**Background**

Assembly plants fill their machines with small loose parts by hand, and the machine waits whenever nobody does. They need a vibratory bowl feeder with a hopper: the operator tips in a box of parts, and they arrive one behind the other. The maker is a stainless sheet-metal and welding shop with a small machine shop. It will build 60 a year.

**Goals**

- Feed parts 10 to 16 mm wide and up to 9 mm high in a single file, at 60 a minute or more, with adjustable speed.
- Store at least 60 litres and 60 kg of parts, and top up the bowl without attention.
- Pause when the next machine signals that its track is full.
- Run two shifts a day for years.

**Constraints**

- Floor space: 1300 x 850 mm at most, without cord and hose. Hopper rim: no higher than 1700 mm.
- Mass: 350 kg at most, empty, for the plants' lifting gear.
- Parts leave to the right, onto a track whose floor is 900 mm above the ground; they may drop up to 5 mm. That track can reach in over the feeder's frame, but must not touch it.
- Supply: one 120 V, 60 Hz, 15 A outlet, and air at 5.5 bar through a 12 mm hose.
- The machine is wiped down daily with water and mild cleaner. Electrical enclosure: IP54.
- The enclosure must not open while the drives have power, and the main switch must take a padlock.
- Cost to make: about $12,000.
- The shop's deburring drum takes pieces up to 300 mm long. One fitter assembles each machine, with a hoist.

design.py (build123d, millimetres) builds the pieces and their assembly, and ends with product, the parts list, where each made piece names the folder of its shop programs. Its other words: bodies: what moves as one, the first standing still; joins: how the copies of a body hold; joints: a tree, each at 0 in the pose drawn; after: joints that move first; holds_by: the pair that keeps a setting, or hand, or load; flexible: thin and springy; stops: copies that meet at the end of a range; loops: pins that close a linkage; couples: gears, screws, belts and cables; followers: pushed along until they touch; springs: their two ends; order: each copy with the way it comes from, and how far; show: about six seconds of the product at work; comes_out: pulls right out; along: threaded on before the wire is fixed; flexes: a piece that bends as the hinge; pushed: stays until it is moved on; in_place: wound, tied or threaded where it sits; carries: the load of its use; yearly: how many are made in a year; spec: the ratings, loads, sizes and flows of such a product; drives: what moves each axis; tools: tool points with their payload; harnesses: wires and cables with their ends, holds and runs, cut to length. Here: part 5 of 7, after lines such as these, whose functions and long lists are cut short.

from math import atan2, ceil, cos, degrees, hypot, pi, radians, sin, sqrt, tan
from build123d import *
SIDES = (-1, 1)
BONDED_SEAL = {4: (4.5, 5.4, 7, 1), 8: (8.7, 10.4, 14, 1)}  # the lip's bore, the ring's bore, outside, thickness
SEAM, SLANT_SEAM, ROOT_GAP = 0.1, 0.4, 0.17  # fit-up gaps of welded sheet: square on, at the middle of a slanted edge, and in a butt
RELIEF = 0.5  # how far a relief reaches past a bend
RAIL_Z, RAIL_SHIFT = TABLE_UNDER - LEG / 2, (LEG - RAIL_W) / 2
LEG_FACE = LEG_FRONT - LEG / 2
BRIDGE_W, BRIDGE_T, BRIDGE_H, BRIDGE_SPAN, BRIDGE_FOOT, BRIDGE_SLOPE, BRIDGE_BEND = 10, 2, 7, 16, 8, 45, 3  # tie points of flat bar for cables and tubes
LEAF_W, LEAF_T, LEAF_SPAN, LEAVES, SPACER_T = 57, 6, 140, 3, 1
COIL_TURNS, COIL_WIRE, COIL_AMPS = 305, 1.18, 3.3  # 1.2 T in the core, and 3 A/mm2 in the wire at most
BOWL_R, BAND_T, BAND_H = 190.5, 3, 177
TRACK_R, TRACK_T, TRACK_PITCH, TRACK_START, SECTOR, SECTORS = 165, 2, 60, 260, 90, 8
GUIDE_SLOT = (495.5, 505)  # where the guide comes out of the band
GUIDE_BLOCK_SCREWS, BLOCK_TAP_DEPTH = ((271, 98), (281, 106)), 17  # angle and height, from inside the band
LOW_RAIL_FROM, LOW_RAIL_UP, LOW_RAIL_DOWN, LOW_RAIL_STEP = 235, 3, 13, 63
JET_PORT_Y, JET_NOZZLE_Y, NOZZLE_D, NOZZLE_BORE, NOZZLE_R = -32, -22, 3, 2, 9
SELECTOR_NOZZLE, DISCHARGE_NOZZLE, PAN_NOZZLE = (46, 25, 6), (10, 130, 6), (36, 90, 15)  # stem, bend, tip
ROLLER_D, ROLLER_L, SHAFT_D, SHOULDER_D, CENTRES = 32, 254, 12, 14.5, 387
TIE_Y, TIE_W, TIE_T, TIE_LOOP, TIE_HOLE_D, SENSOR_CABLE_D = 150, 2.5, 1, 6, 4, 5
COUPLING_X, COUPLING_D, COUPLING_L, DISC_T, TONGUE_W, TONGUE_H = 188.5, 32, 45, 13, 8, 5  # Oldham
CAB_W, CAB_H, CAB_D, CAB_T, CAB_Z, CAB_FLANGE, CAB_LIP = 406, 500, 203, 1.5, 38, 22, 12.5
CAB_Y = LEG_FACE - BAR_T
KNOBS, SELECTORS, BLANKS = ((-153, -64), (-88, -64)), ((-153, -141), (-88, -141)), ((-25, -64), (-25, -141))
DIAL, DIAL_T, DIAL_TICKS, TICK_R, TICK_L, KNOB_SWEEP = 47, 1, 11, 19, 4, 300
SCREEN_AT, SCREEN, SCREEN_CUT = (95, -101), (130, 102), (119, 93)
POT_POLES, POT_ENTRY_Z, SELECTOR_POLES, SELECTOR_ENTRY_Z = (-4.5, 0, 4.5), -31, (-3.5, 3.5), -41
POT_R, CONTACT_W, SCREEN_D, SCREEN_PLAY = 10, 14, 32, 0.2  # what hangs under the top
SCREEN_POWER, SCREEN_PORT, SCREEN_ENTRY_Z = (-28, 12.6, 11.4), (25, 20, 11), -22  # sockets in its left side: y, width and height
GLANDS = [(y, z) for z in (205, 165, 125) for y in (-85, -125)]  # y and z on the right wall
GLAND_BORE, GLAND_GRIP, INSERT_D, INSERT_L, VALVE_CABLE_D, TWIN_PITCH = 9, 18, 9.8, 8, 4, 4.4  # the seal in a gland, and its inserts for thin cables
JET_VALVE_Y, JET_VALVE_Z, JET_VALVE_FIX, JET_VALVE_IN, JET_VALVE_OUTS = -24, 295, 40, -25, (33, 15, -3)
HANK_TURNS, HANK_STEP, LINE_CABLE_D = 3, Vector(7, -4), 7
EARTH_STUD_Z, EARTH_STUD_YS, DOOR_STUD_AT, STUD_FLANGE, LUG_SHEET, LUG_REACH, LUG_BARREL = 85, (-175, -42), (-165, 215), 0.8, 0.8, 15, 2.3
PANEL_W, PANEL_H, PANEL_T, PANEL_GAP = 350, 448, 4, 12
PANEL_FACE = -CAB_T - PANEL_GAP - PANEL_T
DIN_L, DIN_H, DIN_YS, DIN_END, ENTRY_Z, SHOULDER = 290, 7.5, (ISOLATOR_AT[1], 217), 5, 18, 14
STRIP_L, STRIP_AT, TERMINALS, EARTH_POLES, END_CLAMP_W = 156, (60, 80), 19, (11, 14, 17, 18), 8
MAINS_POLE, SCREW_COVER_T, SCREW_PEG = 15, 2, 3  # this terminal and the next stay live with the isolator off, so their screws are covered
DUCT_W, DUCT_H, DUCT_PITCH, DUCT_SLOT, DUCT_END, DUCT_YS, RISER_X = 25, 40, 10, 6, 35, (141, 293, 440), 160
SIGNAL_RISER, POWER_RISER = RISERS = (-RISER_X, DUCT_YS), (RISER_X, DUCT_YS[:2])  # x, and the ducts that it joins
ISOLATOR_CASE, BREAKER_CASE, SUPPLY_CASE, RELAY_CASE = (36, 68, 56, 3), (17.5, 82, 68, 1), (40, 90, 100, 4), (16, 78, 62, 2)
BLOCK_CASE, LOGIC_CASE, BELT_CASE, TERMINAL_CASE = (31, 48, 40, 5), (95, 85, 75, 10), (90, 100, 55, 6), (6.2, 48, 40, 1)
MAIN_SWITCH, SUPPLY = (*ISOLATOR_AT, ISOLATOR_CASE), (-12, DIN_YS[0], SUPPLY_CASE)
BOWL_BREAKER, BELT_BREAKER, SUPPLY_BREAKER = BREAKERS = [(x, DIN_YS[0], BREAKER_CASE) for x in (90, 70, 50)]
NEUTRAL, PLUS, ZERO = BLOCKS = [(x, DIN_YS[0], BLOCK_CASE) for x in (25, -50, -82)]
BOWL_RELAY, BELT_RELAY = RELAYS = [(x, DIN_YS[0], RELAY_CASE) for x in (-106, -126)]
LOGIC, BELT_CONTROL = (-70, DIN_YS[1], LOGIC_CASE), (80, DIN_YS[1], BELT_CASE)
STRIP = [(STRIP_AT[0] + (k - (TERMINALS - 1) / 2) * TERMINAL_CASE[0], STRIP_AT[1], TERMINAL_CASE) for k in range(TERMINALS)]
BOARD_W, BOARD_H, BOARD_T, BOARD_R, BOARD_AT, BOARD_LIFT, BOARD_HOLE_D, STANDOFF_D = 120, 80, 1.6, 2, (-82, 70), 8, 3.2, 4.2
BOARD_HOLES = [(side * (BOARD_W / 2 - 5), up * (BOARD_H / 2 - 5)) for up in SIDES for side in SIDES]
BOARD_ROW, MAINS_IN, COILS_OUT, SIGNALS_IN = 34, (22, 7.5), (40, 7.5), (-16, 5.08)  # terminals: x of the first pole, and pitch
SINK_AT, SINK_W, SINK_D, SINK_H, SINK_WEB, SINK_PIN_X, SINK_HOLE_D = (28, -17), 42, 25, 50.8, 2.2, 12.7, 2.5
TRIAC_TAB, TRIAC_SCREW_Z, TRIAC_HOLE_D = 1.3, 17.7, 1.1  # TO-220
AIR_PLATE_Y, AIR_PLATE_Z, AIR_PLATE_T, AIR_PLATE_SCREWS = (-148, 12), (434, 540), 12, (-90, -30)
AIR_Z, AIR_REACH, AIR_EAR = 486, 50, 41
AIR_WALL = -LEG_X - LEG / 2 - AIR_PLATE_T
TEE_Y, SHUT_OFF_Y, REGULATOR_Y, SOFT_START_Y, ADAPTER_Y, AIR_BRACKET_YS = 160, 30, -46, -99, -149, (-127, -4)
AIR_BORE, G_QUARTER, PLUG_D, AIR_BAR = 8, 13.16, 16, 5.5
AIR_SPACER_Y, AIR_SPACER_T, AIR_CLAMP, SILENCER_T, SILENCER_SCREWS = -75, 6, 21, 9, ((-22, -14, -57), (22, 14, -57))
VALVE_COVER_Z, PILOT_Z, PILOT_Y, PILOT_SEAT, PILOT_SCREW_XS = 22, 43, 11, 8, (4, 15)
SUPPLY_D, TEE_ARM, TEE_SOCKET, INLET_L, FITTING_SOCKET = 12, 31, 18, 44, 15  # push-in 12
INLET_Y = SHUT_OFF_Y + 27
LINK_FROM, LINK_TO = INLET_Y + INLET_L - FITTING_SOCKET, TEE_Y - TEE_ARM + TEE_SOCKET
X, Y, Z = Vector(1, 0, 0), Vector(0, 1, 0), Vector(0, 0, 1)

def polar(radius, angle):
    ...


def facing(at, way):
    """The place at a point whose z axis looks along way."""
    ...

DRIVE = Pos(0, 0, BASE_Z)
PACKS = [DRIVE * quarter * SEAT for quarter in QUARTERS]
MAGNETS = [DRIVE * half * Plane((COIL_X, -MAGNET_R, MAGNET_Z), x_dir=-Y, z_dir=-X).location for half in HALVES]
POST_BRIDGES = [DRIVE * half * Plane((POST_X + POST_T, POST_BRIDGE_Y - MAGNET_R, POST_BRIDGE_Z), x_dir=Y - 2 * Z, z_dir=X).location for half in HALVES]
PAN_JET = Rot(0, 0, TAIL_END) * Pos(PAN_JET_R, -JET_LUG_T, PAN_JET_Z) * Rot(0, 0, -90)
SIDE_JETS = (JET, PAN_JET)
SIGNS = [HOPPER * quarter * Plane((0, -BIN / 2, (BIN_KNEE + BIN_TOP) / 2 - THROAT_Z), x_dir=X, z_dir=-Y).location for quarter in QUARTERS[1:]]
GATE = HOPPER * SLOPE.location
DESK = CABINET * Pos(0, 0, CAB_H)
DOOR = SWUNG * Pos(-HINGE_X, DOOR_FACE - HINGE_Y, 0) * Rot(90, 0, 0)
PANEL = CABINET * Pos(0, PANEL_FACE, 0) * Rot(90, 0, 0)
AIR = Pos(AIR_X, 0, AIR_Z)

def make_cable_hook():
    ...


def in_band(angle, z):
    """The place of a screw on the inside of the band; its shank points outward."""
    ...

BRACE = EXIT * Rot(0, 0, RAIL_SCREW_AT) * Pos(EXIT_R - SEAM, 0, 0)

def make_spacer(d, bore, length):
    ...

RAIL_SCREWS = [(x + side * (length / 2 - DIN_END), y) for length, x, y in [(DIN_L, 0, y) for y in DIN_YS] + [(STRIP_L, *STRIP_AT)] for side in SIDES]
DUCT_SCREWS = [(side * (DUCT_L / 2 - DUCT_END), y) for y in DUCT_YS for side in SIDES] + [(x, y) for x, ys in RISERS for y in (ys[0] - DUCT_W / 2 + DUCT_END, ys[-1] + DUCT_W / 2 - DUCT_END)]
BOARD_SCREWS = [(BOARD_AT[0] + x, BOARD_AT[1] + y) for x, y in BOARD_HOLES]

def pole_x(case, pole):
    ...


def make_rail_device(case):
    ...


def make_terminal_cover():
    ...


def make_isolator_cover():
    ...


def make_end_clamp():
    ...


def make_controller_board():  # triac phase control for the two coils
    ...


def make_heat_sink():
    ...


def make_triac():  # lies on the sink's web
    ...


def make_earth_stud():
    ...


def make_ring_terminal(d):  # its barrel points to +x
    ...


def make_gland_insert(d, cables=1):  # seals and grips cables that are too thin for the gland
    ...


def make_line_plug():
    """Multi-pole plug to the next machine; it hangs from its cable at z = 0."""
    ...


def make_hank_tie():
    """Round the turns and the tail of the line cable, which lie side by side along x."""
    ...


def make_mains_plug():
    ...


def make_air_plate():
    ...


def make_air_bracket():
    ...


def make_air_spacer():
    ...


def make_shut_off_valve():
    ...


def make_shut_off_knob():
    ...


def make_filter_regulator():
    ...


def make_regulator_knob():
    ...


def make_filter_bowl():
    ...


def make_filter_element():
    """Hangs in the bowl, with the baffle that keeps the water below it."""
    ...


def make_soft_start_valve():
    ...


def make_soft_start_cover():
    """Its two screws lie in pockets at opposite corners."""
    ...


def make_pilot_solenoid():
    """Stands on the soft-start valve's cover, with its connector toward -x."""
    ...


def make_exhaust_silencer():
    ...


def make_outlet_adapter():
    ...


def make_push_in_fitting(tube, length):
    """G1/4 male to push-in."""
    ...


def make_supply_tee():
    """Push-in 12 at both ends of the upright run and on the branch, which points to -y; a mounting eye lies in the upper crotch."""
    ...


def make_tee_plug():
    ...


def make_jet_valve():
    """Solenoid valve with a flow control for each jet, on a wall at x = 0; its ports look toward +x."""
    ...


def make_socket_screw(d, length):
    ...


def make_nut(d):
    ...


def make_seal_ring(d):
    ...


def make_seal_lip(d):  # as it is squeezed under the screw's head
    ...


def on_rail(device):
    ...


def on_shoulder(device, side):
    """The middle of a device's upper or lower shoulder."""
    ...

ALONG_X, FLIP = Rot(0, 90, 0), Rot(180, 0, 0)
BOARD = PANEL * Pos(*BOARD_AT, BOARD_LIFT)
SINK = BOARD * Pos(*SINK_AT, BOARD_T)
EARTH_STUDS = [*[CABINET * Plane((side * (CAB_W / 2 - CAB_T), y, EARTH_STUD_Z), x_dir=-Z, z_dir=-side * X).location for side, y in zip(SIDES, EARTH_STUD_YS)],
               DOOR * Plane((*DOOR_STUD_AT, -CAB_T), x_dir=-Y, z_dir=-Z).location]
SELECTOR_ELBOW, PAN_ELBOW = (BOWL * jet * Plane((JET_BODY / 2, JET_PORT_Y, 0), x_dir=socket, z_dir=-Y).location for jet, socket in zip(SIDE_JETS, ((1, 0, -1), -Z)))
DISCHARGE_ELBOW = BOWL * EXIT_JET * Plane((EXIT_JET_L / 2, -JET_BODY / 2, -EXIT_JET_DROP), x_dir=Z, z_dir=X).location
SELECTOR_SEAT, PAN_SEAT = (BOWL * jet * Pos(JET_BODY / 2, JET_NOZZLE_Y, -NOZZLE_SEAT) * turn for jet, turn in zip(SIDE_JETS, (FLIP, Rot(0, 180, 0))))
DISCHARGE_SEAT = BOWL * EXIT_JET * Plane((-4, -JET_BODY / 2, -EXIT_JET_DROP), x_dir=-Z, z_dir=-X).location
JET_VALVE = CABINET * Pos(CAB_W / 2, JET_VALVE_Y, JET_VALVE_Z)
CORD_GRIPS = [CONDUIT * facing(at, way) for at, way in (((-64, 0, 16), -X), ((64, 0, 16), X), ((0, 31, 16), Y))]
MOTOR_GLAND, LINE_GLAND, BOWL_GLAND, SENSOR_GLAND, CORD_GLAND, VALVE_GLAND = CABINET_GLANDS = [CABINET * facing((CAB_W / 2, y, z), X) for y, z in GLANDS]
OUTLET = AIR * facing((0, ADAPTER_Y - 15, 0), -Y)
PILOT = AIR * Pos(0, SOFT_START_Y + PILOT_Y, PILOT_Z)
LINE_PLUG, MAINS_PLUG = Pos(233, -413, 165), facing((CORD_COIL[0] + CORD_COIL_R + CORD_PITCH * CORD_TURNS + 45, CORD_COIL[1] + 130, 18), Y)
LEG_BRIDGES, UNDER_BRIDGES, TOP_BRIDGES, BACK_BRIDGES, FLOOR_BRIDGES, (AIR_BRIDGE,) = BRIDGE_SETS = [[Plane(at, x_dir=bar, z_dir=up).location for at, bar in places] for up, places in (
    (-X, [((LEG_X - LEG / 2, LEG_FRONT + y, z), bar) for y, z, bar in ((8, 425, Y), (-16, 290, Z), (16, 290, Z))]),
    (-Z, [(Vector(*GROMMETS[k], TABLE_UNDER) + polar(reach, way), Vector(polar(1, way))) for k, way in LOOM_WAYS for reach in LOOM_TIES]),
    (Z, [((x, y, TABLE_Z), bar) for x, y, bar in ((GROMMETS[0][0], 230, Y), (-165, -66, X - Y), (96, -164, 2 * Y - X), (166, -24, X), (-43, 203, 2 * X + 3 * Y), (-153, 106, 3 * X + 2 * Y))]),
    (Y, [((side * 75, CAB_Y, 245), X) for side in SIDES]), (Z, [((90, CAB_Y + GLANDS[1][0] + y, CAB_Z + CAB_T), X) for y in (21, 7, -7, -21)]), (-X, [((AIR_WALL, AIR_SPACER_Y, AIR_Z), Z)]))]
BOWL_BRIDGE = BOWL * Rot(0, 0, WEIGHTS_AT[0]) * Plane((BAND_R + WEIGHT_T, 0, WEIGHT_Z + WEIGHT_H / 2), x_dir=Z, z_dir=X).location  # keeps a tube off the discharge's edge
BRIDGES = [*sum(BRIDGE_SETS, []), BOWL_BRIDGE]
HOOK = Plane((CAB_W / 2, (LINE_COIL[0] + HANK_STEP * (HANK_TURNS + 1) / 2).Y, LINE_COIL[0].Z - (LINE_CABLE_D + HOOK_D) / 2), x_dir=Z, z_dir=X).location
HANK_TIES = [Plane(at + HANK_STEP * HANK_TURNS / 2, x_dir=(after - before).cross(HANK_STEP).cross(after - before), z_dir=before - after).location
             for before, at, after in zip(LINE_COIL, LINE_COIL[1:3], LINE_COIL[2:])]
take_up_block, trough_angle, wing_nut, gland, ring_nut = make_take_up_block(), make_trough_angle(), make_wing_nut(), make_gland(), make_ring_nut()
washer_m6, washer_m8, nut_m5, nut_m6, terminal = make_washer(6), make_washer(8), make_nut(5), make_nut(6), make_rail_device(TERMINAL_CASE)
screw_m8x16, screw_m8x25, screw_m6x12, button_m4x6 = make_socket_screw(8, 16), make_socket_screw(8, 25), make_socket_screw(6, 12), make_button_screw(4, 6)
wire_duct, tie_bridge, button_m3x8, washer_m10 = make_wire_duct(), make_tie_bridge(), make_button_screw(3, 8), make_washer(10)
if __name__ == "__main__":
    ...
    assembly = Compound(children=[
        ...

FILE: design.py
        on_rail(SUPPLY) * make_rail_device(SUPPLY_CASE),  # Power supply-1
        *[on_rail(relay) * make_rail_device(RELAY_CASE) for relay in RELAYS],  # Relay
        on_rail(LOGIC) * make_rail_device(LOGIC_CASE),  # Logic controller-1
        on_rail(BELT_CONTROL) * make_rail_device(BELT_CASE),  # Belt controller-1
        *[on_rail(STRIP[k]) * terminal for k in range(TERMINALS) if k not in EARTH_POLES],  # Terminal
        *[on_rail(STRIP[k]) * terminal for k in EARTH_POLES],  # Earth terminal
        *[on_rail(STRIP_AT) * Pos(side * (TERMINALS * TERMINAL_CASE[0] + END_CLAMP_W) / 2, 0) * make_end_clamp() for side in SIDES],  # End clamp
        *[on_shoulder(STRIP[MAINS_POLE], side) * Pos(TERMINAL_CASE[0] / 2, 0, 0) * make_terminal_cover() for side in SIDES],  # Terminal cover
        on_shoulder(MAIN_SWITCH, -1) * make_isolator_cover(),  # Isolator cover-1
        *[PANEL * Pos(x, y, -PANEL_T) * make_spacer(STANDOFF_D, 3, PANEL_T + BOARD_LIFT) for x, y in BOARD_SCREWS],  # Board standoff
        BOARD * make_controller_board(),  # Controller board-1
        SINK * make_heat_sink(),  # Heat sink-1
        SINK * make_triac(),  # Triac-1
        SINK * facing((0, SINK_WEB / 2 + TRIAC_TAB, TRIAC_SCREW_Z), Y) * button_m3x8,  # Triac screw-1
        SINK * facing((0, -SINK_WEB / 2, TRIAC_SCREW_Z), -Y) * make_nut(3),  # Triac nut-1
        *[BOARD * Pos(x, y, BOARD_T) * button_m3x8 for x, y in BOARD_HOLES],  # Board screw
        *[stud * make_earth_stud() for stud in EARTH_STUDS],  # Earth stud
        *[stud * Pos(0, 0, STUD_FLANGE) * make_ring_terminal(6) for stud in EARTH_STUDS],  # Earth lug
        *[stud * Pos(0, 0, STUD_FLANGE + LUG_SHEET) * nut_m6 for stud in EARTH_STUDS],  # Earth nut
        *[place * gland for place in CABINET_GLANDS],  # Gland
        *[place * Pos(0, 0, -CAB_T) * FLIP * make_nut(16) for place in CABINET_GLANDS],  # Gland nut
        *[place * Pos(0, 0, GLAND_GRIP) * make_gland_insert(LINE_CABLE_D) for place in (MOTOR_GLAND, LINE_GLAND)],  # Large gland insert
        SENSOR_GLAND * Pos(0, 0, GLAND_GRIP) * make_gland_insert(SENSOR_CABLE_D),  # Small gland insert-1
        VALVE_GLAND * Pos(0, 0, GLAND_GRIP) * make_gland_insert(VALVE_CABLE_D, 2),  # Twin gland insert-1
        HOOK * make_cable_hook(),  # Cable hook-1
        LINE_PLUG * make_line_plug(),  # Line plug-1
        *[place * make_hank_tie() for place in HANK_TIES],  # Hank tie
        MAINS_PLUG * make_mains_plug(),  # Mains plug-1

        Pos(AIR_WALL, 0, AIR_Z) * make_air_plate(),  # Air plate-1
        *[facing((AIR_WALL, y, RAIL_Z), -X) * screw_m8x25 for y in AIR_PLATE_SCREWS],  # Air plate screw
        *[AIR * Pos(0, y, 0) * make_air_bracket() for y in AIR_BRACKET_YS],  # Air bracket
        *[AIR * facing((AIR_REACH - 5, y, side * AIR_EAR), -X) * screw_m6x12 for y in AIR_BRACKET_YS for side in SIDES],  # Air bracket screw
        AIR * Pos(0, SHUT_OFF_Y, 0) * make_shut_off_valve(),  # Shut off valve-1
        AIR * Pos(0, SHUT_OFF_Y, 0) * make_shut_off_knob(),  # Shut off knob-1
        AIR * Pos(0, REGULATOR_Y, 0) * make_filter_regulator(),  # Filter regulator-1
        AIR * Pos(0, REGULATOR_Y, 0) * make_regulator_knob(),  # Regulator knob-1
        AIR * Pos(0, REGULATOR_Y, 0) * make_filter_bowl(),  # Filter bowl-1
        AIR * Pos(0, REGULATOR_Y, 0) * make_filter_element(),  # Filter element-1
        AIR * Pos(0, SOFT_START_Y, 0) * make_soft_start_valve(),  # Soft start valve-1
        AIR * Pos(0, SOFT_START_Y, 0) * make_soft_start_cover(),  # Soft start cover-1
        AIR * Pos(0, SOFT_START_Y, 0) * make_exhaust_silencer(),  # Exhaust silencer-1
        PILOT * make_pilot_solenoid(),  # Pilot solenoid-1
        *[PILOT * Pos(x, 0, PILOT_SEAT) * make_socket_screw(3, 16) for x in PILOT_SCREW_XS],  # Pilot screw
        *[AIR * Pos(x, SOFT_START_Y + y, z - SILENCER_T) * FLIP * make_socket_screw(4, 16) for x, y, z in SILENCER_SCREWS],  # Silencer screw
        AIR * Pos(0, AIR_SPACER_Y, 0) * make_air_spacer(),  # Air spacer-1
        AIR * Pos(0, ADAPTER_Y, 0) * make_outlet_adapter(),  # Outlet adapter-1
        OUTLET * make_push_in_fitting(10, 17),  # Outlet fitting-1
        AIR * facing((0, INLET_Y, 0), Y) * make_push_in_fitting(SUPPLY_D, INLET_L),  # Inlet fitting-1
        AIR * facing((0, LINK_FROM, 0), Y) * make_spacer(SUPPLY_D, AIR_BORE, LINK_TO - LINK_FROM),  # Link tube-1
        AIR * Pos(0, TEE_Y, 0) * make_supply_tee(),  # Supply tee-1
        AIR * Pos(0, TEE_Y, TEE_ARM) * make_tee_plug(),  # Tee plug-1
        JET_VALVE * make_jet_valve(),  # Jet valve-1
        *[JET_VALVE * facing((-CAB_T, 0, side * JET_VALVE_FIX), -X) * make_seal_ring(4) for side in SIDES],  # Jet valve washer
        *[JET_VALVE * facing((-CAB_T, 0, side * JET_VALVE_FIX), -X) * make_seal_lip(4) for side in SIDES],  # Jet valve washer seal
        *[JET_VALVE * facing((-CAB_T - BONDED_SEAL[4][3], 0, side * JET_VALVE_FIX), -X) * make_socket_screw(4, 8) for side in SIDES],  # Jet valve screw
    ])


# ---------------------------------------------------------------- product

def copies(piece, last, first=1, step=1):
    return [f"{piece}-{k}" for k in range(first, last + 1, step)]


def firsts(*pieces):
    return [f"{piece}-1" for piece in pieces]


def bridges(*places):
    return [f"Tie bridge-{BRIDGES.index(place) + 1}" for place in places]


def made(material, finish, *pieces):
    return {piece: {"folder": piece.lower().replace(" ", "_"), "material": material, "finish": finish} for piece in pieces}


def standard(name, *pieces):
    return {piece: {"bought": name, "finish": STAINLESS_LOOK} for piece in pieces}


def high_tensile(name, *pieces):
    """Screws of class 12.9, tightened to 80 N m, and washers of 300 HV, with a zinc flake coat."""
    return {piece: {"bought": name, "finish": "zinc steel", "material": ALLOY_STEEL} for piece in pieces}


def unit(name, finish, grams, *threads):
    return {"bought": name, "finish": finish, "grams": grams, **({"threads": list(threads)} if threads else {})}


def thread(male, d, pitch, start, way, length):
    return {"male": male, "d": d, "pitch": pitch, "from": list(start), "to": list(Vector(start) + way * length)}


def joined(kind, copy, *others):
    return [[copy, other, kind] for other in others]


def pairs(kind, these, those):
    return [[this, that, kind] for this, that in zip(these, those)]


def spot(place, x=0, y=0, z=0):
    return list((place * Pos(x, y, z)).position)


def way_of(place, axis=Z):
    return Vector(spot(place, *axis)) - place.position


def put(names, way=Z, travel=60):
    return {"put": [names] if isinstance(names, str) else names, "from": list(way), "travel": travel}


def put_along(names, *moves):
    return {"put": [names] if isinstance(names, str) else names, "path": [list(move) for move in moves]}


def each(names, way=Z, travel=60):
    return [put(name, way, travel) for name in names]


def group(name, steps, way=Z, travel=200):
    return [{"group": name, "steps": steps}, put("@" + name, way, travel)]


def swung_in(name, steps, place, angle, *moves):
    """A group that arrives turned about an upright axis, and is then swung home."""
    return [{"group": name, "steps": steps}, {**put_along("@" + name, *moves), "turn": {"at": spot(place), "axis": list(Z), "angle": angle}}]


def hinge(name, on, moves, place, **more):
    return {"name": name, "type": "hinge", "on": on, "moves": moves, "at": spot(place), "axis": list(way_of(place)), **more}


STAINLESS, STEEL, GALVANISED, STAINLESS_LOOK = "stainless steel 304", "mild steel S235", "galvanised steel DX51D", "stainless steel"
ALLOY_STEEL, ALUMINIUM, ALUMINIUM_SHEET, ACETAL = "alloy steel 42CrMo4", "aluminium 6061-T6", "aluminium 5052-H32", "acetal (POM)"
CARBON_STEEL, CORE_STEEL = "steel C45", "electrical steel M400-50A"
BLACK, GREY, WHITE = "black plastic", "light grey plastic", "white plastic"
GEARMOTOR = "parallel-shaft DC gear motor 90 V 15 W 300:1 7.7 rpm 4.5 Nm"
COUPLING = f"Oldham coupling {COUPLING_D} x {COUPLING_L}, clamp hubs with D-bores {SHAFT_D}, 12 Nm, for 2 mm of offset"
AIR_UNIT = "modular air preparation unit G1/4: lockable shut-off valve, filter regulator with polycarbonate bowl, soft-start valve"
HANDLE, ISOLATOR, LATCH = "door-interlocking pistol handle, padlockable", "rotary isolator switch 3-pole 16 A with shaft", "quarter-turn latch, slotted insert"
POTENTIOMETER, SELECTOR, SCREEN_UNIT = "22 mm potentiometer 10k with knob", "22 mm selector switch, 2 positions", "touch screen 4.3 in 24 V 5 W"
CONDUIT_UNIT, HINGE_UNIT = "conduit body 1/2 in type T, die-cast", "concealed weld-on lift-off hinge, stainless"
JUNCTION_UNIT = "junction box 64 x 56 x 32 with two glands and three spring terminals, 250 V 10 A"
NECK = thread(True, 22, 1.5, (0, 0, 0), -Z, 10)

BOWL_WELDMENT = firsts("Band", "Mounting ring", "Balance weight", "Bowl floor", "Skirt", "Track lead in") + copies("Track sector", SECTORS - 1) + firsts(
    "Pan floor", "Pan wall", "Pan end", "Short exit gusset", "Long exit gusset") + copies("Counterweight", 2) + bridges(BOWL_BRIDGE) + firsts("Outer track", "Outer track wall", "Selector guide", "Wiper",
    "Discharge floor", "Mouth rail", "Lane fence", "Low rail", "Inner rail", "Rail brace", "Crossover", "Crossover fence", "Flare", "Flare tail") + copies("Jet lug", 2)
BOWL_FITTINGS = firsts("Guide block", "Discharge support", "Top rail", "Rail spacer", "Brace screw", "Spacer screw", "Spacer nut", "Selector nozzle", "Nozzle stay", "Pan nozzle", "Discharge jet holder", "Discharge nozzle",
                       "Discharge jet screw") + copies("Selector jet holder", 2) + copies("Selector jet screw", 2) + copies("Guide block screw", 2) + copies("Support screw", 2) + copies("Jet elbow", 3)
AIR_MODULES = firsts("Shut off valve", "Shut off knob", "Filter regulator", "Regulator knob", "Filter bowl", "Filter element", "Air spacer", "Soft start valve", "Soft start cover", "Outlet adapter") + copies("Air bracket", 2)
UPPER_ROW = firsts("Isolator switch", "Bowl breaker", "Power supply") + copies("Breaker", 2) + copies("Distribution block", len(BLOCKS)) + copies("Relay", len(RELAYS))
MIDDLE_ROW = firsts("Logic controller", "Belt controller")
TERMINAL_ROW = copies("Terminal", TERMINALS - len(EARTH_POLES)) + copies("Earth terminal", len(EARTH_POLES)) + copies("End clamp", 2)
DUCTS = copies("Wire duct", len(DUCT_YS)) + firsts("Signal riser", "Power riser")
DUCT_COVERS = copies("Duct cover", len(DUCT_YS)) + firsts("Signal riser cover", "Power riser cover")
GLAND_INSERTS = copies("Large gland insert", 2) + firsts("Small gland insert", "Twin gland insert")
SPACERS = 4 * (LEAVES + 1)
CHANNELS, HANDS = firsts("Left channel", "Right channel"), ("left", "right")
GATE_OUT, DOOR_OUT = way_of(GATE), way_of(DOOR)


JETS = ((SELECTOR_ELBOW, SELECTOR_SEAT, SELECTOR_NOZZLE), (DISCHARGE_ELBOW, DISCHARGE_SEAT, DISCHARGE_NOZZLE), (PAN_ELBOW, PAN_SEAT, PAN_NOZZLE))
JET_OUTLETS = [JET_VALVE * Pos(0, 0, z) for z in JET_VALVE_OUTS]


def nozzle_tip(seat, stem, bend, tip):
    """A point just inside a nozzle's mouth."""
    return spot(seat * Pos(NOZZLE_R, 0, stem) * Rot(0, bend, 0), -NOZZLE_R, 0, tip - 1)


def upper_pack_steps(n):
    """Pack n is stacked on its seat on the cross arm."""
    way, steps = -way_of(PACKS[n]), []
    for k in range(LEAVES + 1):
        steps.append(put(f"Leaf spacer-{SPACERS + n * (LEAVES + 1) + k + 1}", way, 20))
        steps.append(put(f"Leaf spring-{n * LEAVES + k + 1}" if k < LEAVES else f"Upper clamp bar-{n + 1}", way, 20))
    return steps + [put(copies(piece, 2 * n + 2, 2 * n + 1), way, 56) for piece in ("Upper pack washer", "Upper pack bolt")]


def lower_pack_steps(n):
    """The torque wrench comes in from the side, between gusset and magnet."""
    way = way_of(PACKS[n])
    return [put(copies("Leaf spacer", (n + 1) * (LEAVES + 1), n * (LEAVES + 1) + 1), -way_of(PACKS[n], X), 70), put(f"Lower clamp bar-{n + 1}", -way, 20),
            *[put(copies(piece, 2 * n + 2, 2 * n + 1), way, 61) for piece in ("Lower pack washer", "Lower pack bolt")]]


def magnet_steps(n):
    way, k = way_of(MAGNETS[n]), n + 1
    coil = [put(f"Bobbin-{k}"), {"put": [f"Winding-{k}"], "in_place": "wound"}]
    magnet = [put(f"Coil plate-{k}"), put(f"Magnet core-{k}", way), *group(f"coil {k}", coil, way, 80), {"put": [f"Coil potting-{k}"], "in_place": "poured"}]
    return [*group(f"magnet {k}", magnet, way_of(MAGNETS[n], X), 130), put(copies("Pull screw", 2 * k, 2 * k - 1), -way), put(copies("Push screw", 2 * k, 2 * k - 1), -way)]


def jet_steps(k, name, elbow, place, *stay):
    """The plastic elbow goes in after the brazing."""
    out, brazed = way_of(SIDE_JETS[k - 1], X), each([f"{name} nozzle-1", *stay, f"Selector jet holder-{k}"])
    return [*group(f"{name.lower()} jet", brazed, out, 50), put(f"Selector jet screw-{k}", out), put(elbow, way_of(place), 10)]


def channel_steps(n):
    out, k = SIDES[n] * X, n + 1
    bearing = put([f"Head bearing outer-{k}", f"Head bearing inner-{k}"], -X, 25)
    floating, fixed = [bearing, put("Floating housing-1", out, 30)], group("fixed bearing", [put("Bearing housing-1"), bearing, put("Snap ring-1", -out, 20)], out, 60)
    return [*group(f"{HANDS[n]} frame", [put(CHANNELS[n]), put(copies("Lug", 2 * k, 2 * k - 1), out)], out, 100),
            *(floating, fixed)[n], put(copies("Housing screw", 2 * k, 2 * k - 1), out), put(f"Take up block-{k}", out), put(f"Axle set screw-{k}"),
            *group(f"{HANDS[n]} jack", [put(f"Jack screw-{k}"), put(f"Jack nut-{k}", Y)], -Y, 36)]


TABLE_STEPS = [
    put("Table top-1"), *[step for k in (1, 2) for step in group(f"front leg {k}", [put(f"Front leg-{k}"), put(f"Leg pad-{2 * k - 1}", -Z), put(f"Leg pad-{2 * k}")], -Z)],
    put(copies("Rear leg", 2), -Z), *group("left rail", [put("Left rail-1"), put("Rail pad-1", -Y, 110)], -X), put("Right rail-1", X), put("End rail-1", -Y), put("End rail-2", Y),
    put(copies("Foot plate", 4), -Z), put(bridges(*LEG_BRIDGES), -X), put(bridges(*UNDER_BRIDGES), -Z), put(bridges(*TOP_BRIDGES))]
DRIVE_STEPS = [
    put("Base-1"), put(copies("Spring block", 4)), put(copies("Gusset", 8)), put(copies("Coil post", 2)), put(copies("Post rib", 2)),
    *[put(f"Post bridge-{k}", way_of(place)) for k, place in enumerate(POST_BRIDGES, 1)],
    *[step for k in range(1, 5) for step in group(f"foot {k}", [put(f"Foot cap-{k}"), *each([f"Foot pad-{k}", f"Foot tab-{k}"], -Z)], -Z, 30)], put(copies("Foot cap screw", 4), -Z),
    *group("conduit", [put("Conduit body-1"), *[put(f"Cord grip-{k + 1}", way_of(grip), 20) for k, grip in enumerate(CORD_GRIPS)]]),
    put(copies("Conduit screw", 2)),
    *swung_in("sprung arm", [put("Cross arm-1"), put(copies("Armature plate", 2), -Z), put(copies("Armature", 2), -Z), *[step for n in range(4) for step in upper_pack_steps(n)]], DRIVE, -5, 200 * Z),
    *[step for n in range(4) for step in lower_pack_steps(n)], *magnet_steps(0), *magnet_steps(1)]
BOWL_STEPS = [
    put("Band-1"), *each(BOWL_WELDMENT[1:3], -Z),
    *[put_along(name, (*polar(6, GUIDE_SLOT[0]), 1), 180 * Z) if name == "Selector guide-1" else put(name, Z, 180) for name in BOWL_WELDMENT[3:-1]], put("Jet lug-2", way_of(PAN_JET, X)),
    *jet_steps(1, "Selector", "Jet elbow-1", SELECTOR_ELBOW, "Nozzle stay-1"), *jet_steps(2, "Pan", "Jet elbow-3", PAN_ELBOW),
    put_along("Guide block-1", (LOW_RAIL_UP + 0.2) * Z, -80 * Y), put("Discharge support-1", -Y, 80), put(copies("Support screw", 2), -Z),
    *[put_along(f"Guide block screw-{k + 1}", 60 * way_of(in_band(*at)), BAND_H * Z) for k, at in enumerate(GUIDE_BLOCK_SCREWS)],
    *group("discharge jet", [put("Discharge jet holder-1"), put("Discharge nozzle-1", -X), put("Jet elbow-2", X)], -Y, 50), put("Discharge jet screw-1", -Y),
    *each(firsts("Rail spacer", "Top rail", "Spacer screw"), -Y), put_along("Spacer nut-1", 10 * Y, 25 * Z, -60 * Y), put("Brace screw-1", way_of(BRACE, X))]
CONVEYOR_STEPS = [
    put("Slider bed-1"), put("Drive roller-1", -Y),
    *group("tail", [put("Tail roller-1"), put("Tail axle-1", X, 300), *[put([f"Tail bearing outer-{k}", f"Tail bearing inner-{k}"], side * X) for k, side in zip((1, 2), SIDES)],
                    put("Circlip-1", -X), put("Circlip-2", X)], Y, 60),
    {"put": ["Belt-1"], "in_place": "threaded"}, *channel_steps(0), *channel_steps(1), put(copies("Side guide", 2)),
    put("Ledge bolt-1"), put_along("Ledge nut-1", -20 * Z, -60 * X)]
BIN_STEPS = [
    put("Trough back-1"), put("Left trough wall-1", -X), put("Right trough wall-1", X), put("Trough angle-1", -X), put("Trough angle-2", X),
    put("Bin side-1", X), put("Bin side-3", -X), put("Bin side-2", Y), *group("bin front", [put("Bin front-1"), put(copies("Gate stud", 2), -GATE_OUT)], -Y),
    *[put(f"Box sign-{k}", way_of(place)) for k, place in enumerate(SIGNS, 1)]]
MOTOR_STEPS = [put("Motor mount-1"), put("Motor plate-1", X), put("Motor strap-1", Y), put(firsts("Gearmotor", "Gearmotor shaft"), X), put(copies("Motor screw", 4), -X, 100)]
CHUTE_STEPS = [put("Chute-1"), put("Sensor bracket-1", -X), put(copies("Bracket screw", 2), X), put(copies("Bracket nut", 2), -X),
               *group("sensor", [put("Level sensor-1"), put("Sensor nut-1", -Z)], Z, 60), put("Sensor nut-2", -Z)]
SINK_STEPS = [put("Heat sink-1"), put("Triac-1"), put("Triac screw-1"), put("Triac nut-1", -Z)]
PANEL_STEPS = [
    put("Back panel-1"), put(copies("Board standoff", 4), Y), put(copies("DIN rail", 2) + ["Terminal rail-1"] + DUCTS[:-2], -Y), put(DUCTS[-2:], -Y),
    put(copies("Panel screw", len(RAIL_SCREWS + DUCT_SCREWS)), -Y), *group("board", [put("Controller board-1"), *group("triac", SINK_STEPS, -Y, 30)], -Y, 60), put(copies("Board screw", 4), -Y),
    put(UPPER_ROW + MIDDLE_ROW + ["Isolator shaft-1"], -Y), *each(TERMINAL_ROW, -Y)]
CABINET_STEPS = [
    put("Cabinet shell-1"), put(copies("Panel stud", 4), Y), put("Cabinet top-1"),
    *group("cabinet floor", [put("Cabinet bottom-1"), *group("stay bracket", each(firsts("Stay pad", "Stay bracket"))), put(bridges(*FLOOR_BRIDGES))], -Z, 60), put(copies("Hinge pin leaf", 2), -Y),
    put(bridges(*BACK_BRIDGES), Y), put("Cable hook-1", X),
    *each(firsts("Earth stud", "Earth lug", "Earth nut"), X, 20), put("Earth stud-2", -X, 20),
    put("Jet valve-1", X), put(copies("Jet valve washer", 2) + copies("Jet valve washer seal", 2), -X), put(copies("Jet valve screw", 2), -X), put(copies("Gland", len(GLANDS)), X), put(copies("Gland nut", len(GLANDS)), -X),
    put(GLAND_INSERTS, X, 20)]

DESK_STEPS = [
    put(copies("Dial", 2), Z, 5), put(copies("Potentiometer", 2) + copies("Speed knob", 2)), put(copies("Selector switch", 2) + copies("Selector knob", 2)), put(copies("Blanking plug", 2)),
    *[put_along(f"Ring nut-{k}", -37 * Z, -20 * Y, -30 * Z, -160 * Y) for k in (1, 2, 5)], *[put_along(f"Ring nut-{k}", -60 * Z, -100 * Y) for k in (3, 4, 6)], put(firsts("Touch screen", "Screen glass")),
    *[put_along(f"Screen clip-{k}", side * 8 * X, -40 * Z, -150 * Y) for k, side in zip((2, 1), SIDES)]]
AIR_STEPS = [
    put(AIR_MODULES), put("Exhaust silencer-1", -Z), put(copies("Silencer screw", 2), -Z), put("Pilot solenoid-1"), put(copies("Pilot screw", 2)),
    put("Outlet fitting-1", -Y), *each(firsts("Inlet fitting", "Link tube", "Supply tee"), Y), put("Tee plug-1")]
DOOR_STEPS = [
    put("Door-1"), put(copies("Hinge door leaf", 2), -DOOR_OUT), *each(["Stay rail-1", "Earth stud-3", "Earth lug-3", "Earth nut-3", "Door gasket-1"], -DOOR_OUT),
    put("Stay washer-2", -DOOR_OUT), *group("stay", each(["Stay pad-2", "Door stay-1"]), -DOOR_OUT), put("Stay screw-2", Z, 20),
    put("Rating plate-1", DOOR_OUT), put(copies("Rivet", 2), DOOR_OUT), put(firsts("Latch housing", "Latch insert"), DOOR_OUT),
    put(firsts("Isolator bezel", "Isolator handle", "Isolator hasp"), DOOR_OUT), put(copies("Door ring nut", 2), -DOOR_OUT), *each(firsts("Latch cam", "Cam washer", "Cam screw"), -DOOR_OUT)]


# ---------------------------------------------------------------- wiring

STANDS_OUT = {"ferrule": 5, "spring": 2, "M8 3": 30, "D-sub 9": 34, "pluggable 3.81 3": 10}  # from its mouth to where the wire is free
WIRE_D = {"AWG14": 3.5, "AWG18": 2.8, "AWG20": 1.75, "0.14 mm2": 1, "0.25 mm2": 1.4, "0.34 mm2": 1.6, "0.5 mm2": 1.7, "0.75 mm2": 2.3, "1 mm2": 2.6, "1.5 mm2": 3}
WIRE_BEND, SCREENED_BEND, CABLE_BEND = 2.8, 25, 33  # radii of their middle lines; that of a wire in its diameters
WIRE_Z, POWER_LANE, CONTROL_LANE, DATA_LANE, BELT_KNOB_LANE, BOWL_KNOB_LANE = DIN_H + ENTRY_Z, 17, 33, 13, 18, 23  # heights over the back panel
DUCT_EDGE, EARTH_SLACK = 6, 20  # screened cables lie this far off a duct's middle; an earth core hangs this much lower than the others, and lets go last
CORD_D, BOWL_CABLE_D, COIL_LEAD_D, MOTOR_CABLE_D, MOTOR_LEAD_D, SCREENED_D, TUBE_D, FEED_TUBE_D = 9, 8, 8, 7, 6, 4, 6, 10
MAINS_AMPS, BOWL_AMPS, BELT_AMPS, MOTOR_AMPS, SUPPLY_AMPS, CONTROL_AMPS, UNIT_AMPS, VALVE_AMPS, SIGNAL_AMPS = 8, 2 * COIL_AMPS, 0.5, 0.3, 0.9, 0.9, 0.2, 0.1, 0.02
TABLE_WIRED, PANEL_WIRED, DESK_WIRED, DRIVE_WIRED, PLATE_WIRED, MACHINE_WIRED = "Grommet-2", TERMINAL_ROW[-1], "Screen clip-1", "Drive earth lug-1", "Air plate screw-2", "Cable tie-1"  # the steps after which that is done
GAP_X, GAP_Y = CAB_W / 2, (CAB_Y + LEG_FACE) / 2  # between the cabinet's back and a front leg


def lying(place, *points):
    return [spot(place, *point) for point in points]


def end(name, copy, by, place, at, out, **more):
    return {"name": name, "on": copy, "by": by, "at": spot(place, *at), "out": list(way_of(place, out).normalized()), **more}


def hold(name, place, at, along, **more):
    return {"name": name, "at": spot(place, *at), "along": list(way_of(place, along).normalized()), **more}


def stripped(name, place, at, along):
    """Where a cable's jacket ends."""
    return hold(name, place, at, along, by="strip")


def tied(bridge, d, **more):
    """A cable tie round a bridge and what lies on it."""
    copy, = bridges(bridge)
    return hold(f"tie{BRIDGES.index(bridge) + 1}", bridge, (0, 0, BRIDGE_H + d / 2), X, tie=copy, **more)


def gripped(name, copy, gland, shift=0, **more):
    return hold(name, gland, (0, shift, GLAND_GRIP), Z, by=copy, **more)


def free_from(station):
    return Vector(station["at"]) + Vector(station.get("out", Z)) * STANDS_OUT.get(station.get("by"), 0)


def round_corners(corners, radius):
    """Points along a way whose corners are rounded as far as its legs allow, and its length."""
    legs = [b - a for a, b in zip(corners, corners[1:])]
    halves = [radians(a.get_angle(b) / 2) for a, b in zip(legs, legs[1:])]
    reaches = [0, *[radius * tan(half) for half in halves], 0]
    shares = [min(1, leg.length / (a + b + SEAM)) for leg, a, b in zip(legs, reaches, reaches[1:])]
    points, length = corners[:1], sum(leg.length for leg in legs)
    for k, half in enumerate(halves, 1):
        r = radius * min(shares[k - 1:k + 1])
        first, last = (corners[k] + side * leg.normalized() * r * tan(half) for side, leg in zip(SIDES, legs[k - 1:]))
        length -= 2 * r * (tan(half) - half)
        for point in (first, ((first + last) / 2 + corners[k] * cos(half)) / (1 + cos(half)), last):
            if min((point - points[-1]).length, (point - corners[-1]).length) > 2:
                points.append(point)
    return points + corners[-1:], length


def curve_length(points):
    """Along arcs through the points."""
    legs = [b - a for a, b in zip(points, points[1:])]
    bends = [0, *[2 * radians(a.get_angle(b)) / (a.length + b.length) for a, b in zip(legs, legs[1:])], 0]
    return sum(leg.length * (1 + (leg.length * (a + b) / 2) ** 2 / 24) for leg, a, b in zip(legs, bends, bends[1:]))


def run(first, *way, bend=0, **more):
    """Ends and holds in turn, each with the free length to the next and the points that it is led past; with a bend, the points are corners of that radius."""
    via, points = [first], [free_from(first)]
    for step in way:
        points.append(free_from(step) if isinstance(step, dict) else Vector(step))
        if isinstance(step, dict):
            curve, length = round_corners(points, bend) if bend else (points, curve_length(points))
            via += [round(length, 1), *map(list, (points if "dressed" in more else curve)[1:-1]), step]
            points = points[-1:]
    return {"via": via, **more}


def dressed(size, *way, **more):
    """Single wires, bent by hand at the corners."""
    return run(*way, bend=WIRE_BEND * WIRE_D[size], dressed=True, **more)


def wire(net, first, last, size, amps=0):
    """Between two taps: an end, its pin, and any corners that lead from it."""
    return [net, *[f"{station['name']}.{pin}" for station, pin, *_ in (first, last)], size, amps]


def cable(kind, d, first, last, cores=None):
    """Cores are pin: (net, colour, amps)."""
    listed = {"cores": [[net, str(pin), str(pin), colour, amps] for pin, (net, colour, amps) in cores.items()]} if cores else {}
    return {"kind": kind, "d": d, "from": first["name"], "to": last["name"], **listed}


def tails(jacket, size, cores, taps):
    """The cores of a cable, from where its jacket ends to their taps."""
    return [wire(net, (jacket, pin), tap, f"{size} {colour}", amps) for (pin, (net, colour, amps)), tap in zip(cores.items(), taps)]


def harness(name, after, *items):
    """Sorts runs, wires and cables, and lists the ends and holds that the runs pass."""
    ends, holds, runs = {}, {}, [item for item in items if "via" in item]
    for station in (step for each_run in runs for step in each_run["via"] if isinstance(step, dict)):
        (ends if "out" in station or station.get("by") in ("strip", "splice") else holds)[station["name"]] = {key: value for key, value in station.items() if key != "name"}
    return {"name": name, "after": after, "ends": ends, "holds": holds, "runs": [{**each_run, "via": [step["name"] if isinstance(step, dict) else step for step in each_run["via"]]} for each_run in runs],
            "wires": [item for item in items if isinstance(item, list)], "cables": [item for item in items if "kind" in item]}


# ---------------------------------------------------------------- wiring of the back panel and the desk

# Devices on the rails: the tag on their wires' markers, and their copy
FEED_THROUGH = [k for k in range(TERMINALS) if k not in EARTH_POLES]
TAGS = {MAIN_SWITCH: ("Q1", "Isolator switch-1"), BOWL_BREAKER: ("F1", "Bowl breaker-1"), BELT_BREAKER: ("F2", "Breaker-1"), SUPPLY_BREAKER: ("F3", "Breaker-2"), SUPPLY: ("T1", "Power supply-1"),
        LOGIC: ("A1", "Logic controller-1"), BELT_CONTROL: ("A2", "Belt controller-1"),
        **{device: (f"XD{k}", f"Distribution block-{k}") for k, device in enumerate(BLOCKS, 1)}, **{relay: (f"K{k}", f"Relay-{k}") for k, relay in enumerate(RELAYS, 1)},
        **{STRIP[k]: (f"X{k + 1}", f"{piece}-{n}") for piece, poles in (("Terminal", FEED_THROUGH), ("Earth terminal", EARTH_POLES)) for n, k in enumerate(poles, 1)}}
(LINE_PLUS, LINE_FULL, SENSOR_PLUS, SENSOR_ZERO, SENSOR_LOW, START_ZERO, START_ON, JETS_ZERO, JETS_ON, MOTOR_PLUS, MOTOR_MINUS, MOTOR_EARTH,
 COILS_LIVE, COILS_RETURN, COILS_EARTH, MAINS_LIVE, MAINS_NEUTRAL, MAINS_EARTH, SHELL_EARTH) = STRIP


def entry(device, pole, side, **more):
    (x, y, case), (tag, copy) = device, TAGS[device]
    return end(f"{tag}{'ba'[side > 0]}{pole + 1}", copy, "ferrule", PANEL, (x + pole_x(case, pole), y + side * case[1] / 2, WIRE_Z), side * Y, **more), 1


def above(device, pole=0):
    return entry(device, pole, 1)


def below(device, pole=0, **more):
    return entry(device, pole, -1, **more)


def on_board(ref, pin):
    (first, pitch), poles, mouth = {"J1": (MAINS_IN, 2, 5), "J2": (COILS_OUT, 2, 5), "J3": (SIGNALS_IN, 7, 4.6)}[ref]
    return {"name": ref, "board": "Controller board-1", "ref": ref, "by": "ferrule", "at": spot(BOARD, first - pitch * (poles - 1) / 2, BOARD_ROW + mouth, BOARD_T + pitch), "out": list(Z)}, pin


def under_desk(tag, copy, place, reach, height, poles):
    return end(tag, copy, "ferrule", place, (0, reach, height), Y, pins={str(k): spot(place, x, reach, height) for k, x in enumerate(poles, 1)}, after=DESK_WIRED)


def on_screen(name, by, socket):
    return end(name, "Touch screen-1", by, DESK * Pos(*SCREEN_AT), (SCREEN_PLAY - SCREEN_CUT[0] / 2, socket[0], SCREEN_ENTRY_Z), -X, row=list(Y), after=DESK_WIRED)


def on_panel(station):
    return (PANEL.inverse() * Pos(free_from(station))).position


def to_duct(tap, size, lane, edge=0):
    """Corners on the panel from a tap through the nearest slot into the nearest duct."""
    station, _, *corners = tap
    x, y, z = corners[-1] if corners else on_panel(station)
    duct, slot, play = min(DUCT_YS, key=lambda middle: abs(middle - y)), round(x / DUCT_PITCH) * DUCT_PITCH, (DUCT_SLOT - WIRE_D[size] - RELIEF) / 2
    side = 1 if duct > y else -1
    return [*map(Vector, corners or [(x, y + side * 3, z)]), Vector(min(max(x, slot - play), slot + play), duct - edge, lane)]


def ducted(riser, lane, thickest, table):
    """Runs and wires for a table of wires. Each leaves the trunk by the slot at its terminal; the trunk changes duct by the riser."""
    branches, runs, exits, forks = {}, [], [], []
    for _, *taps, kind, _ in table:
        size = kind.split()[0]
        leads = [to_duct(tap, size, lane) for tap in taps]
        for (station, *_), lead, other in zip(taps, leads, leads[::-1]):
            x, y, _ = lead[-1]
            way = 1 if (other[-1].X if other[-1].Y == y else riser[0]) > x else -1
            branches.setdefault(station["name"], (y, (round(x / DUCT_PITCH) + way) * DUCT_PITCH, [size, station, *lying(PANEL, *lead)]))
    for y in riser[1]:
        trunk, xs = [], sorted({x for duct, x, _ in branches.values() if duct == y}, reverse=riser[0] < 0)
        for before, x in zip(xs[:1] + xs, xs):
            trunk += [way for *at, way in branches.values() if at == [y, x]]
            if len(trunk) > 1:
                forks.append(hold(f"y{len(forks) + 1}", PANEL, (x, y, lane), X))
                runs += [dressed(*way, forks[-1], **({"in": DUCTS[DUCT_YS.index(y)]} if way[-1] in forks and abs(x - before) > DUCT_PITCH else {})) for way in trunk]
                trunk = [[thickest, forks[-1]]]
        exits.append([forks[-1], spot(PANEL, riser[0], y, lane)])
    low, *middle, high = exits
    tees = [hold("riser", PANEL, (riser[0], y + DUCT_W, lane), Y) for y in riser[1][1:-1]]
    runs += [dressed(thickest, *way, **{"in": DUCTS[len(DUCT_YS) + RISERS.index(riser)]}) for way in ([*low, *tees, *high[::-1]], *[[*way, tee] for way, tee in zip(middle, tees)])]
    return [*runs, *[wire(*row) for row in table]]


LIVE_14, NEUTRAL_14, EARTH_14, LIVE_18, NEUTRAL_18, EARTH_18 = (f"{size} 600 V {colour}" for size in ("AWG14", "AWG18") for colour in ("black", "white", "green-yellow"))
CONTROL, CONTROL_ZERO = "AWG20 blue", "AWG20 white-blue"
POWER_WIRES = [
    ("L0", above(MAINS_LIVE), below(MAIN_SWITCH, 0), LIVE_14, MAINS_AMPS), ("N0", above(MAINS_NEUTRAL), below(MAIN_SWITCH, 2), NEUTRAL_14, MAINS_AMPS),
    ("L", below(BOWL_BREAKER), on_board("J1", 2), LIVE_14, BOWL_AMPS), ("N", below(NEUTRAL, 3), on_board("J1", 1), NEUTRAL_14, BOWL_AMPS),
    ("OUT", on_board("J2", 1), above(COILS_LIVE), LIVE_14, BOWL_AMPS), ("N", on_board("J2", 2), above(COILS_RETURN), NEUTRAL_14, BOWL_AMPS),
    ("L2", below(BELT_BREAKER), above(BELT_CONTROL, 5), LIVE_18, BELT_AMPS), ("N", below(NEUTRAL, 4), above(BELT_CONTROL, 4), NEUTRAL_18, BELT_AMPS),
    ("M+", below(BELT_CONTROL, 4), above(MOTOR_PLUS), LIVE_18, MOTOR_AMPS), ("M-", below(BELT_CONTROL, 5), above(MOTOR_MINUS), LIVE_18, MOTOR_AMPS),
    ("L3", below(SUPPLY_BREAKER), below(SUPPLY, 3), LIVE_18, SUPPLY_AMPS), ("N", below(NEUTRAL, 1), below(SUPPLY, 2), NEUTRAL_18, SUPPLY_AMPS),
    ("PE", above(MAINS_EARTH), below(SUPPLY, 1), EARTH_18, 0), ("PE", above(SHELL_EARTH), below(BELT_CONTROL, 3), EARTH_18, 0),
]
DESK_WIRE_Y = CAB_H + SELECTOR_ENTRY_Z  # the desk's wires cross to the upper duct under the knobs
BOWL_SELECTOR, BELT_SELECTOR = ([(under_desk(f"S{k}", f"Selector switch-{k}", DESK * Pos(*at), CONTACT_W / 2, SELECTOR_ENTRY_Z, SELECTOR_POLES), pin,
                                  (at[0], DESK_WIRE_Y, 95), (slot, DESK_WIRE_Y, 65), (slot, DESK_WIRE_Y, CONTROL_LANE)) for pin in (1, 2)] for k, at, slot in zip((1, 2), SELECTORS, (-130, -70)))
SCREEN_PLUS, SCREEN_ZERO = ((on_screen("P1power", "pluggable 3.81 3", SCREEN_POWER), pin, *[(10, y, PANEL_FACE - SCREEN_AT[1] - SCREEN_POWER[0]) for y in (CAB_H + SCREEN_ENTRY_Z, DESK_WIRE_Y)],
                             (10, DESK_WIRE_Y, CONTROL_LANE)) for pin in (1, 2))
CONTROL_WIRES = [
    *[("+24V", *taps, CONTROL, amps) for *taps, amps in (
        (above(SUPPLY, 3), above(PLUS, 4), CONTROL_AMPS), (below(PLUS, 0), above(LOGIC, 0), UNIT_AMPS + 2 * VALVE_AMPS), (above(PLUS, 2), SCREEN_PLUS, UNIT_AMPS),
        (above(PLUS, 0), BOWL_SELECTOR[1], SIGNAL_AMPS), (above(PLUS, 3), BELT_SELECTOR[1], SIGNAL_AMPS), (below(PLUS, 1), on_board("J3", 1), VALVE_AMPS),
        (below(PLUS, 2), above(SENSOR_PLUS), VALVE_AMPS), (below(PLUS, 3), above(LINE_PLUS), SIGNAL_AMPS))],
    *[("GND", *taps, CONTROL_ZERO, amps) for *taps, amps in (
        (above(SUPPLY, 1), above(ZERO, 4), CONTROL_AMPS), (below(ZERO, 4), above(LOGIC, 1), UNIT_AMPS), (above(ZERO, 3), SCREEN_ZERO, UNIT_AMPS),
        (above(ZERO, 2), above(BOWL_RELAY, 1), SIGNAL_AMPS), (above(ZERO, 0), above(BELT_RELAY, 1), SIGNAL_AMPS), (below(ZERO, 0), on_board("J3", 2), VALVE_AMPS),
        (below(ZERO, 1), above(SENSOR_ZERO), VALVE_AMPS), (below(ZERO, 2), above(START_ZERO), VALVE_AMPS), (below(ZERO, 3), above(JETS_ZERO), VALVE_AMPS))],
    ("GND>PE", above(ZERO, 1), above(MOTOR_EARTH), "AWG20 green-yellow", 0),
    *[(net, tap, above(LOGIC, k), CONTROL, SIGNAL_AMPS) for k, (net, tap) in enumerate(
        (("BOWL_ON", BOWL_SELECTOR[0]), ("BELT_ON", BELT_SELECTOR[0]), ("LEVEL", above(SENSOR_LOW)), ("FULL", above(LINE_FULL))), 2)],
    *[(net, below(LOGIC, k), tap, CONTROL, VALVE_AMPS) for k, (net, tap) in enumerate((("K1", above(BOWL_RELAY)), ("K2", above(BELT_RELAY)), ("AIR", above(START_ON)), ("JETS", above(JETS_ON))))],
    ("RUN", below(BOWL_RELAY, 0), on_board("J3", 6), CONTROL, SIGNAL_AMPS), ("GND", below(BOWL_RELAY, 1), on_board("J3", 7), CONTROL_ZERO, SIGNAL_AMPS),
    *[(net, below(BELT_RELAY, k), below(BELT_CONTROL, k), CONTROL, SIGNAL_AMPS) for k, net in enumerate(("BELT_RUN", "BELT_COM"))],
]


def looped(net, first, last, y, size, amps=0):
    """A wire in a U between two taps that look the same way."""
    return [dressed("AWG14", first[0], *[spot(PANEL, at.X, y, at.Z) for at in map(on_panel, (first[0], last[0]))], last[0]), wire(net, first, last, size, amps)]


def live_links():
    """From the isolator to each breaker in turn; two links that meet share a twin ferrule."""
    taps = [above(device) for device in (MAIN_SWITCH, *BREAKERS)]
    return [item for first, last, amps in zip(taps, taps[1:], (MAINS_AMPS, BELT_AMPS + SUPPLY_AMPS, SUPPLY_AMPS)) for item in looped("L1", first, last, on_panel(last[0]).Y + 10, LIVE_14, amps)]


def neutral_link():
    taps = above(MAIN_SWITCH, 2), above(NEUTRAL, 3)
    there, back = (lying(PANEL, *to_duct(tap, "AWG14", POWER_LANE)) for tap in taps)
    return [dressed("AWG14", taps[0][0], *there, *back[::-1], taps[1][0]), wire("N", *taps, NEUTRAL_14, MAINS_AMPS)]


def down_the_riser(first, top, duct, lane, cores, taps):
    """A screened cable enters the signal riser's open top, and is stripped in a level duct just short of its taps; the screen's drain shares the last core's ferrule."""
    x, y = SIGNAL_RISER[0] - DUCT_EDGE, DUCT_YS[duct] - DUCT_EDGE
    jacket = stripped("jacket", PANEL, (on_panel(taps[0][0]).X - 2 * DUCT_PITCH, y, lane), X)
    return [run(first, *lying(PANEL, *top, (x, y, lane)), jacket, bend=SCREENED_BEND, dressed=True, **({} if duct else {"in": "Signal riser-1"})), cable("3x0.14 screened cable", SCREENED_D, first, jacket, cores),
            *tails(jacket, "0.14 mm2", cores, taps), *[dressed("0.14 mm2", tap[0], *lying(PANEL, *to_duct(tap, "0.14 mm2", lane, DUCT_EDGE)), jacket) for tap in {tap[0]["name"]: tap for tap in taps}.values()]]


def knob_cable(k, nets, duct, lane, taps):
    knob = under_desk(f"R{k}", f"Potentiometer-{k}", DESK * Pos(*KNOBS[k - 1], DIAL_T), POT_R, POT_ENTRY_Z, POT_POLES)
    (x, y, _), riser = on_panel(knob), SIGNAL_RISER[0] - DUCT_EDGE
    cores = {pin: (net, colour, 0.001) for pin, net, colour in zip((1, 2, 3), nets, ("brown", "green", "white"))}
    at, along, top = ((riser, y - 25, lane), Y, []) if x - riser < DUCT_W else ((x - 25, y, lane), X, [(riser, y, lane)])
    jacket = stripped("knob_jacket", PANEL, at, along)
    return [dressed("0.14 mm2", knob, spot(PANEL, x, y, lane), spot(PANEL, *(Vector(at) + 5 * along)), jacket), *tails(jacket, "0.14 mm2", cores, [(knob, pin) for pin in cores]), *down_the_riser(jacket, top, duct, lane, cores, taps)]


def screen_cable():
    """RS-485 from the touch screen to the logic controller."""
    port = on_screen("P1port", "D-sub 9", SCREEN_PORT)
    x, y, z = on_panel(port)
    top = [(x - 15, y, z), (x - 70, DESK_WIRE_Y - 3, DATA_LANE), (SIGNAL_RISER[0] - DUCT_EDGE, DESK_WIRE_Y - 3, DATA_LANE)]
    return down_the_riser(port, top, 1, DATA_LANE, {1: ("D-", "brown", SIGNAL_AMPS), 2: ("D+", "green", SIGNAL_AMPS), 5: ("GND", "white", SIGNAL_AMPS)}, [above(LOGIC, k) for k in (7, 8, 9)])


def earth_lug(k):
    return end(f"stud{k}", f"Earth stud-{k}", "ring M6", EARTH_STUDS[k - 1], (LUG_REACH, 0, STUD_FLANGE + LUG_BARREL), X, drawn=f"Earth lug-{k}"), 1
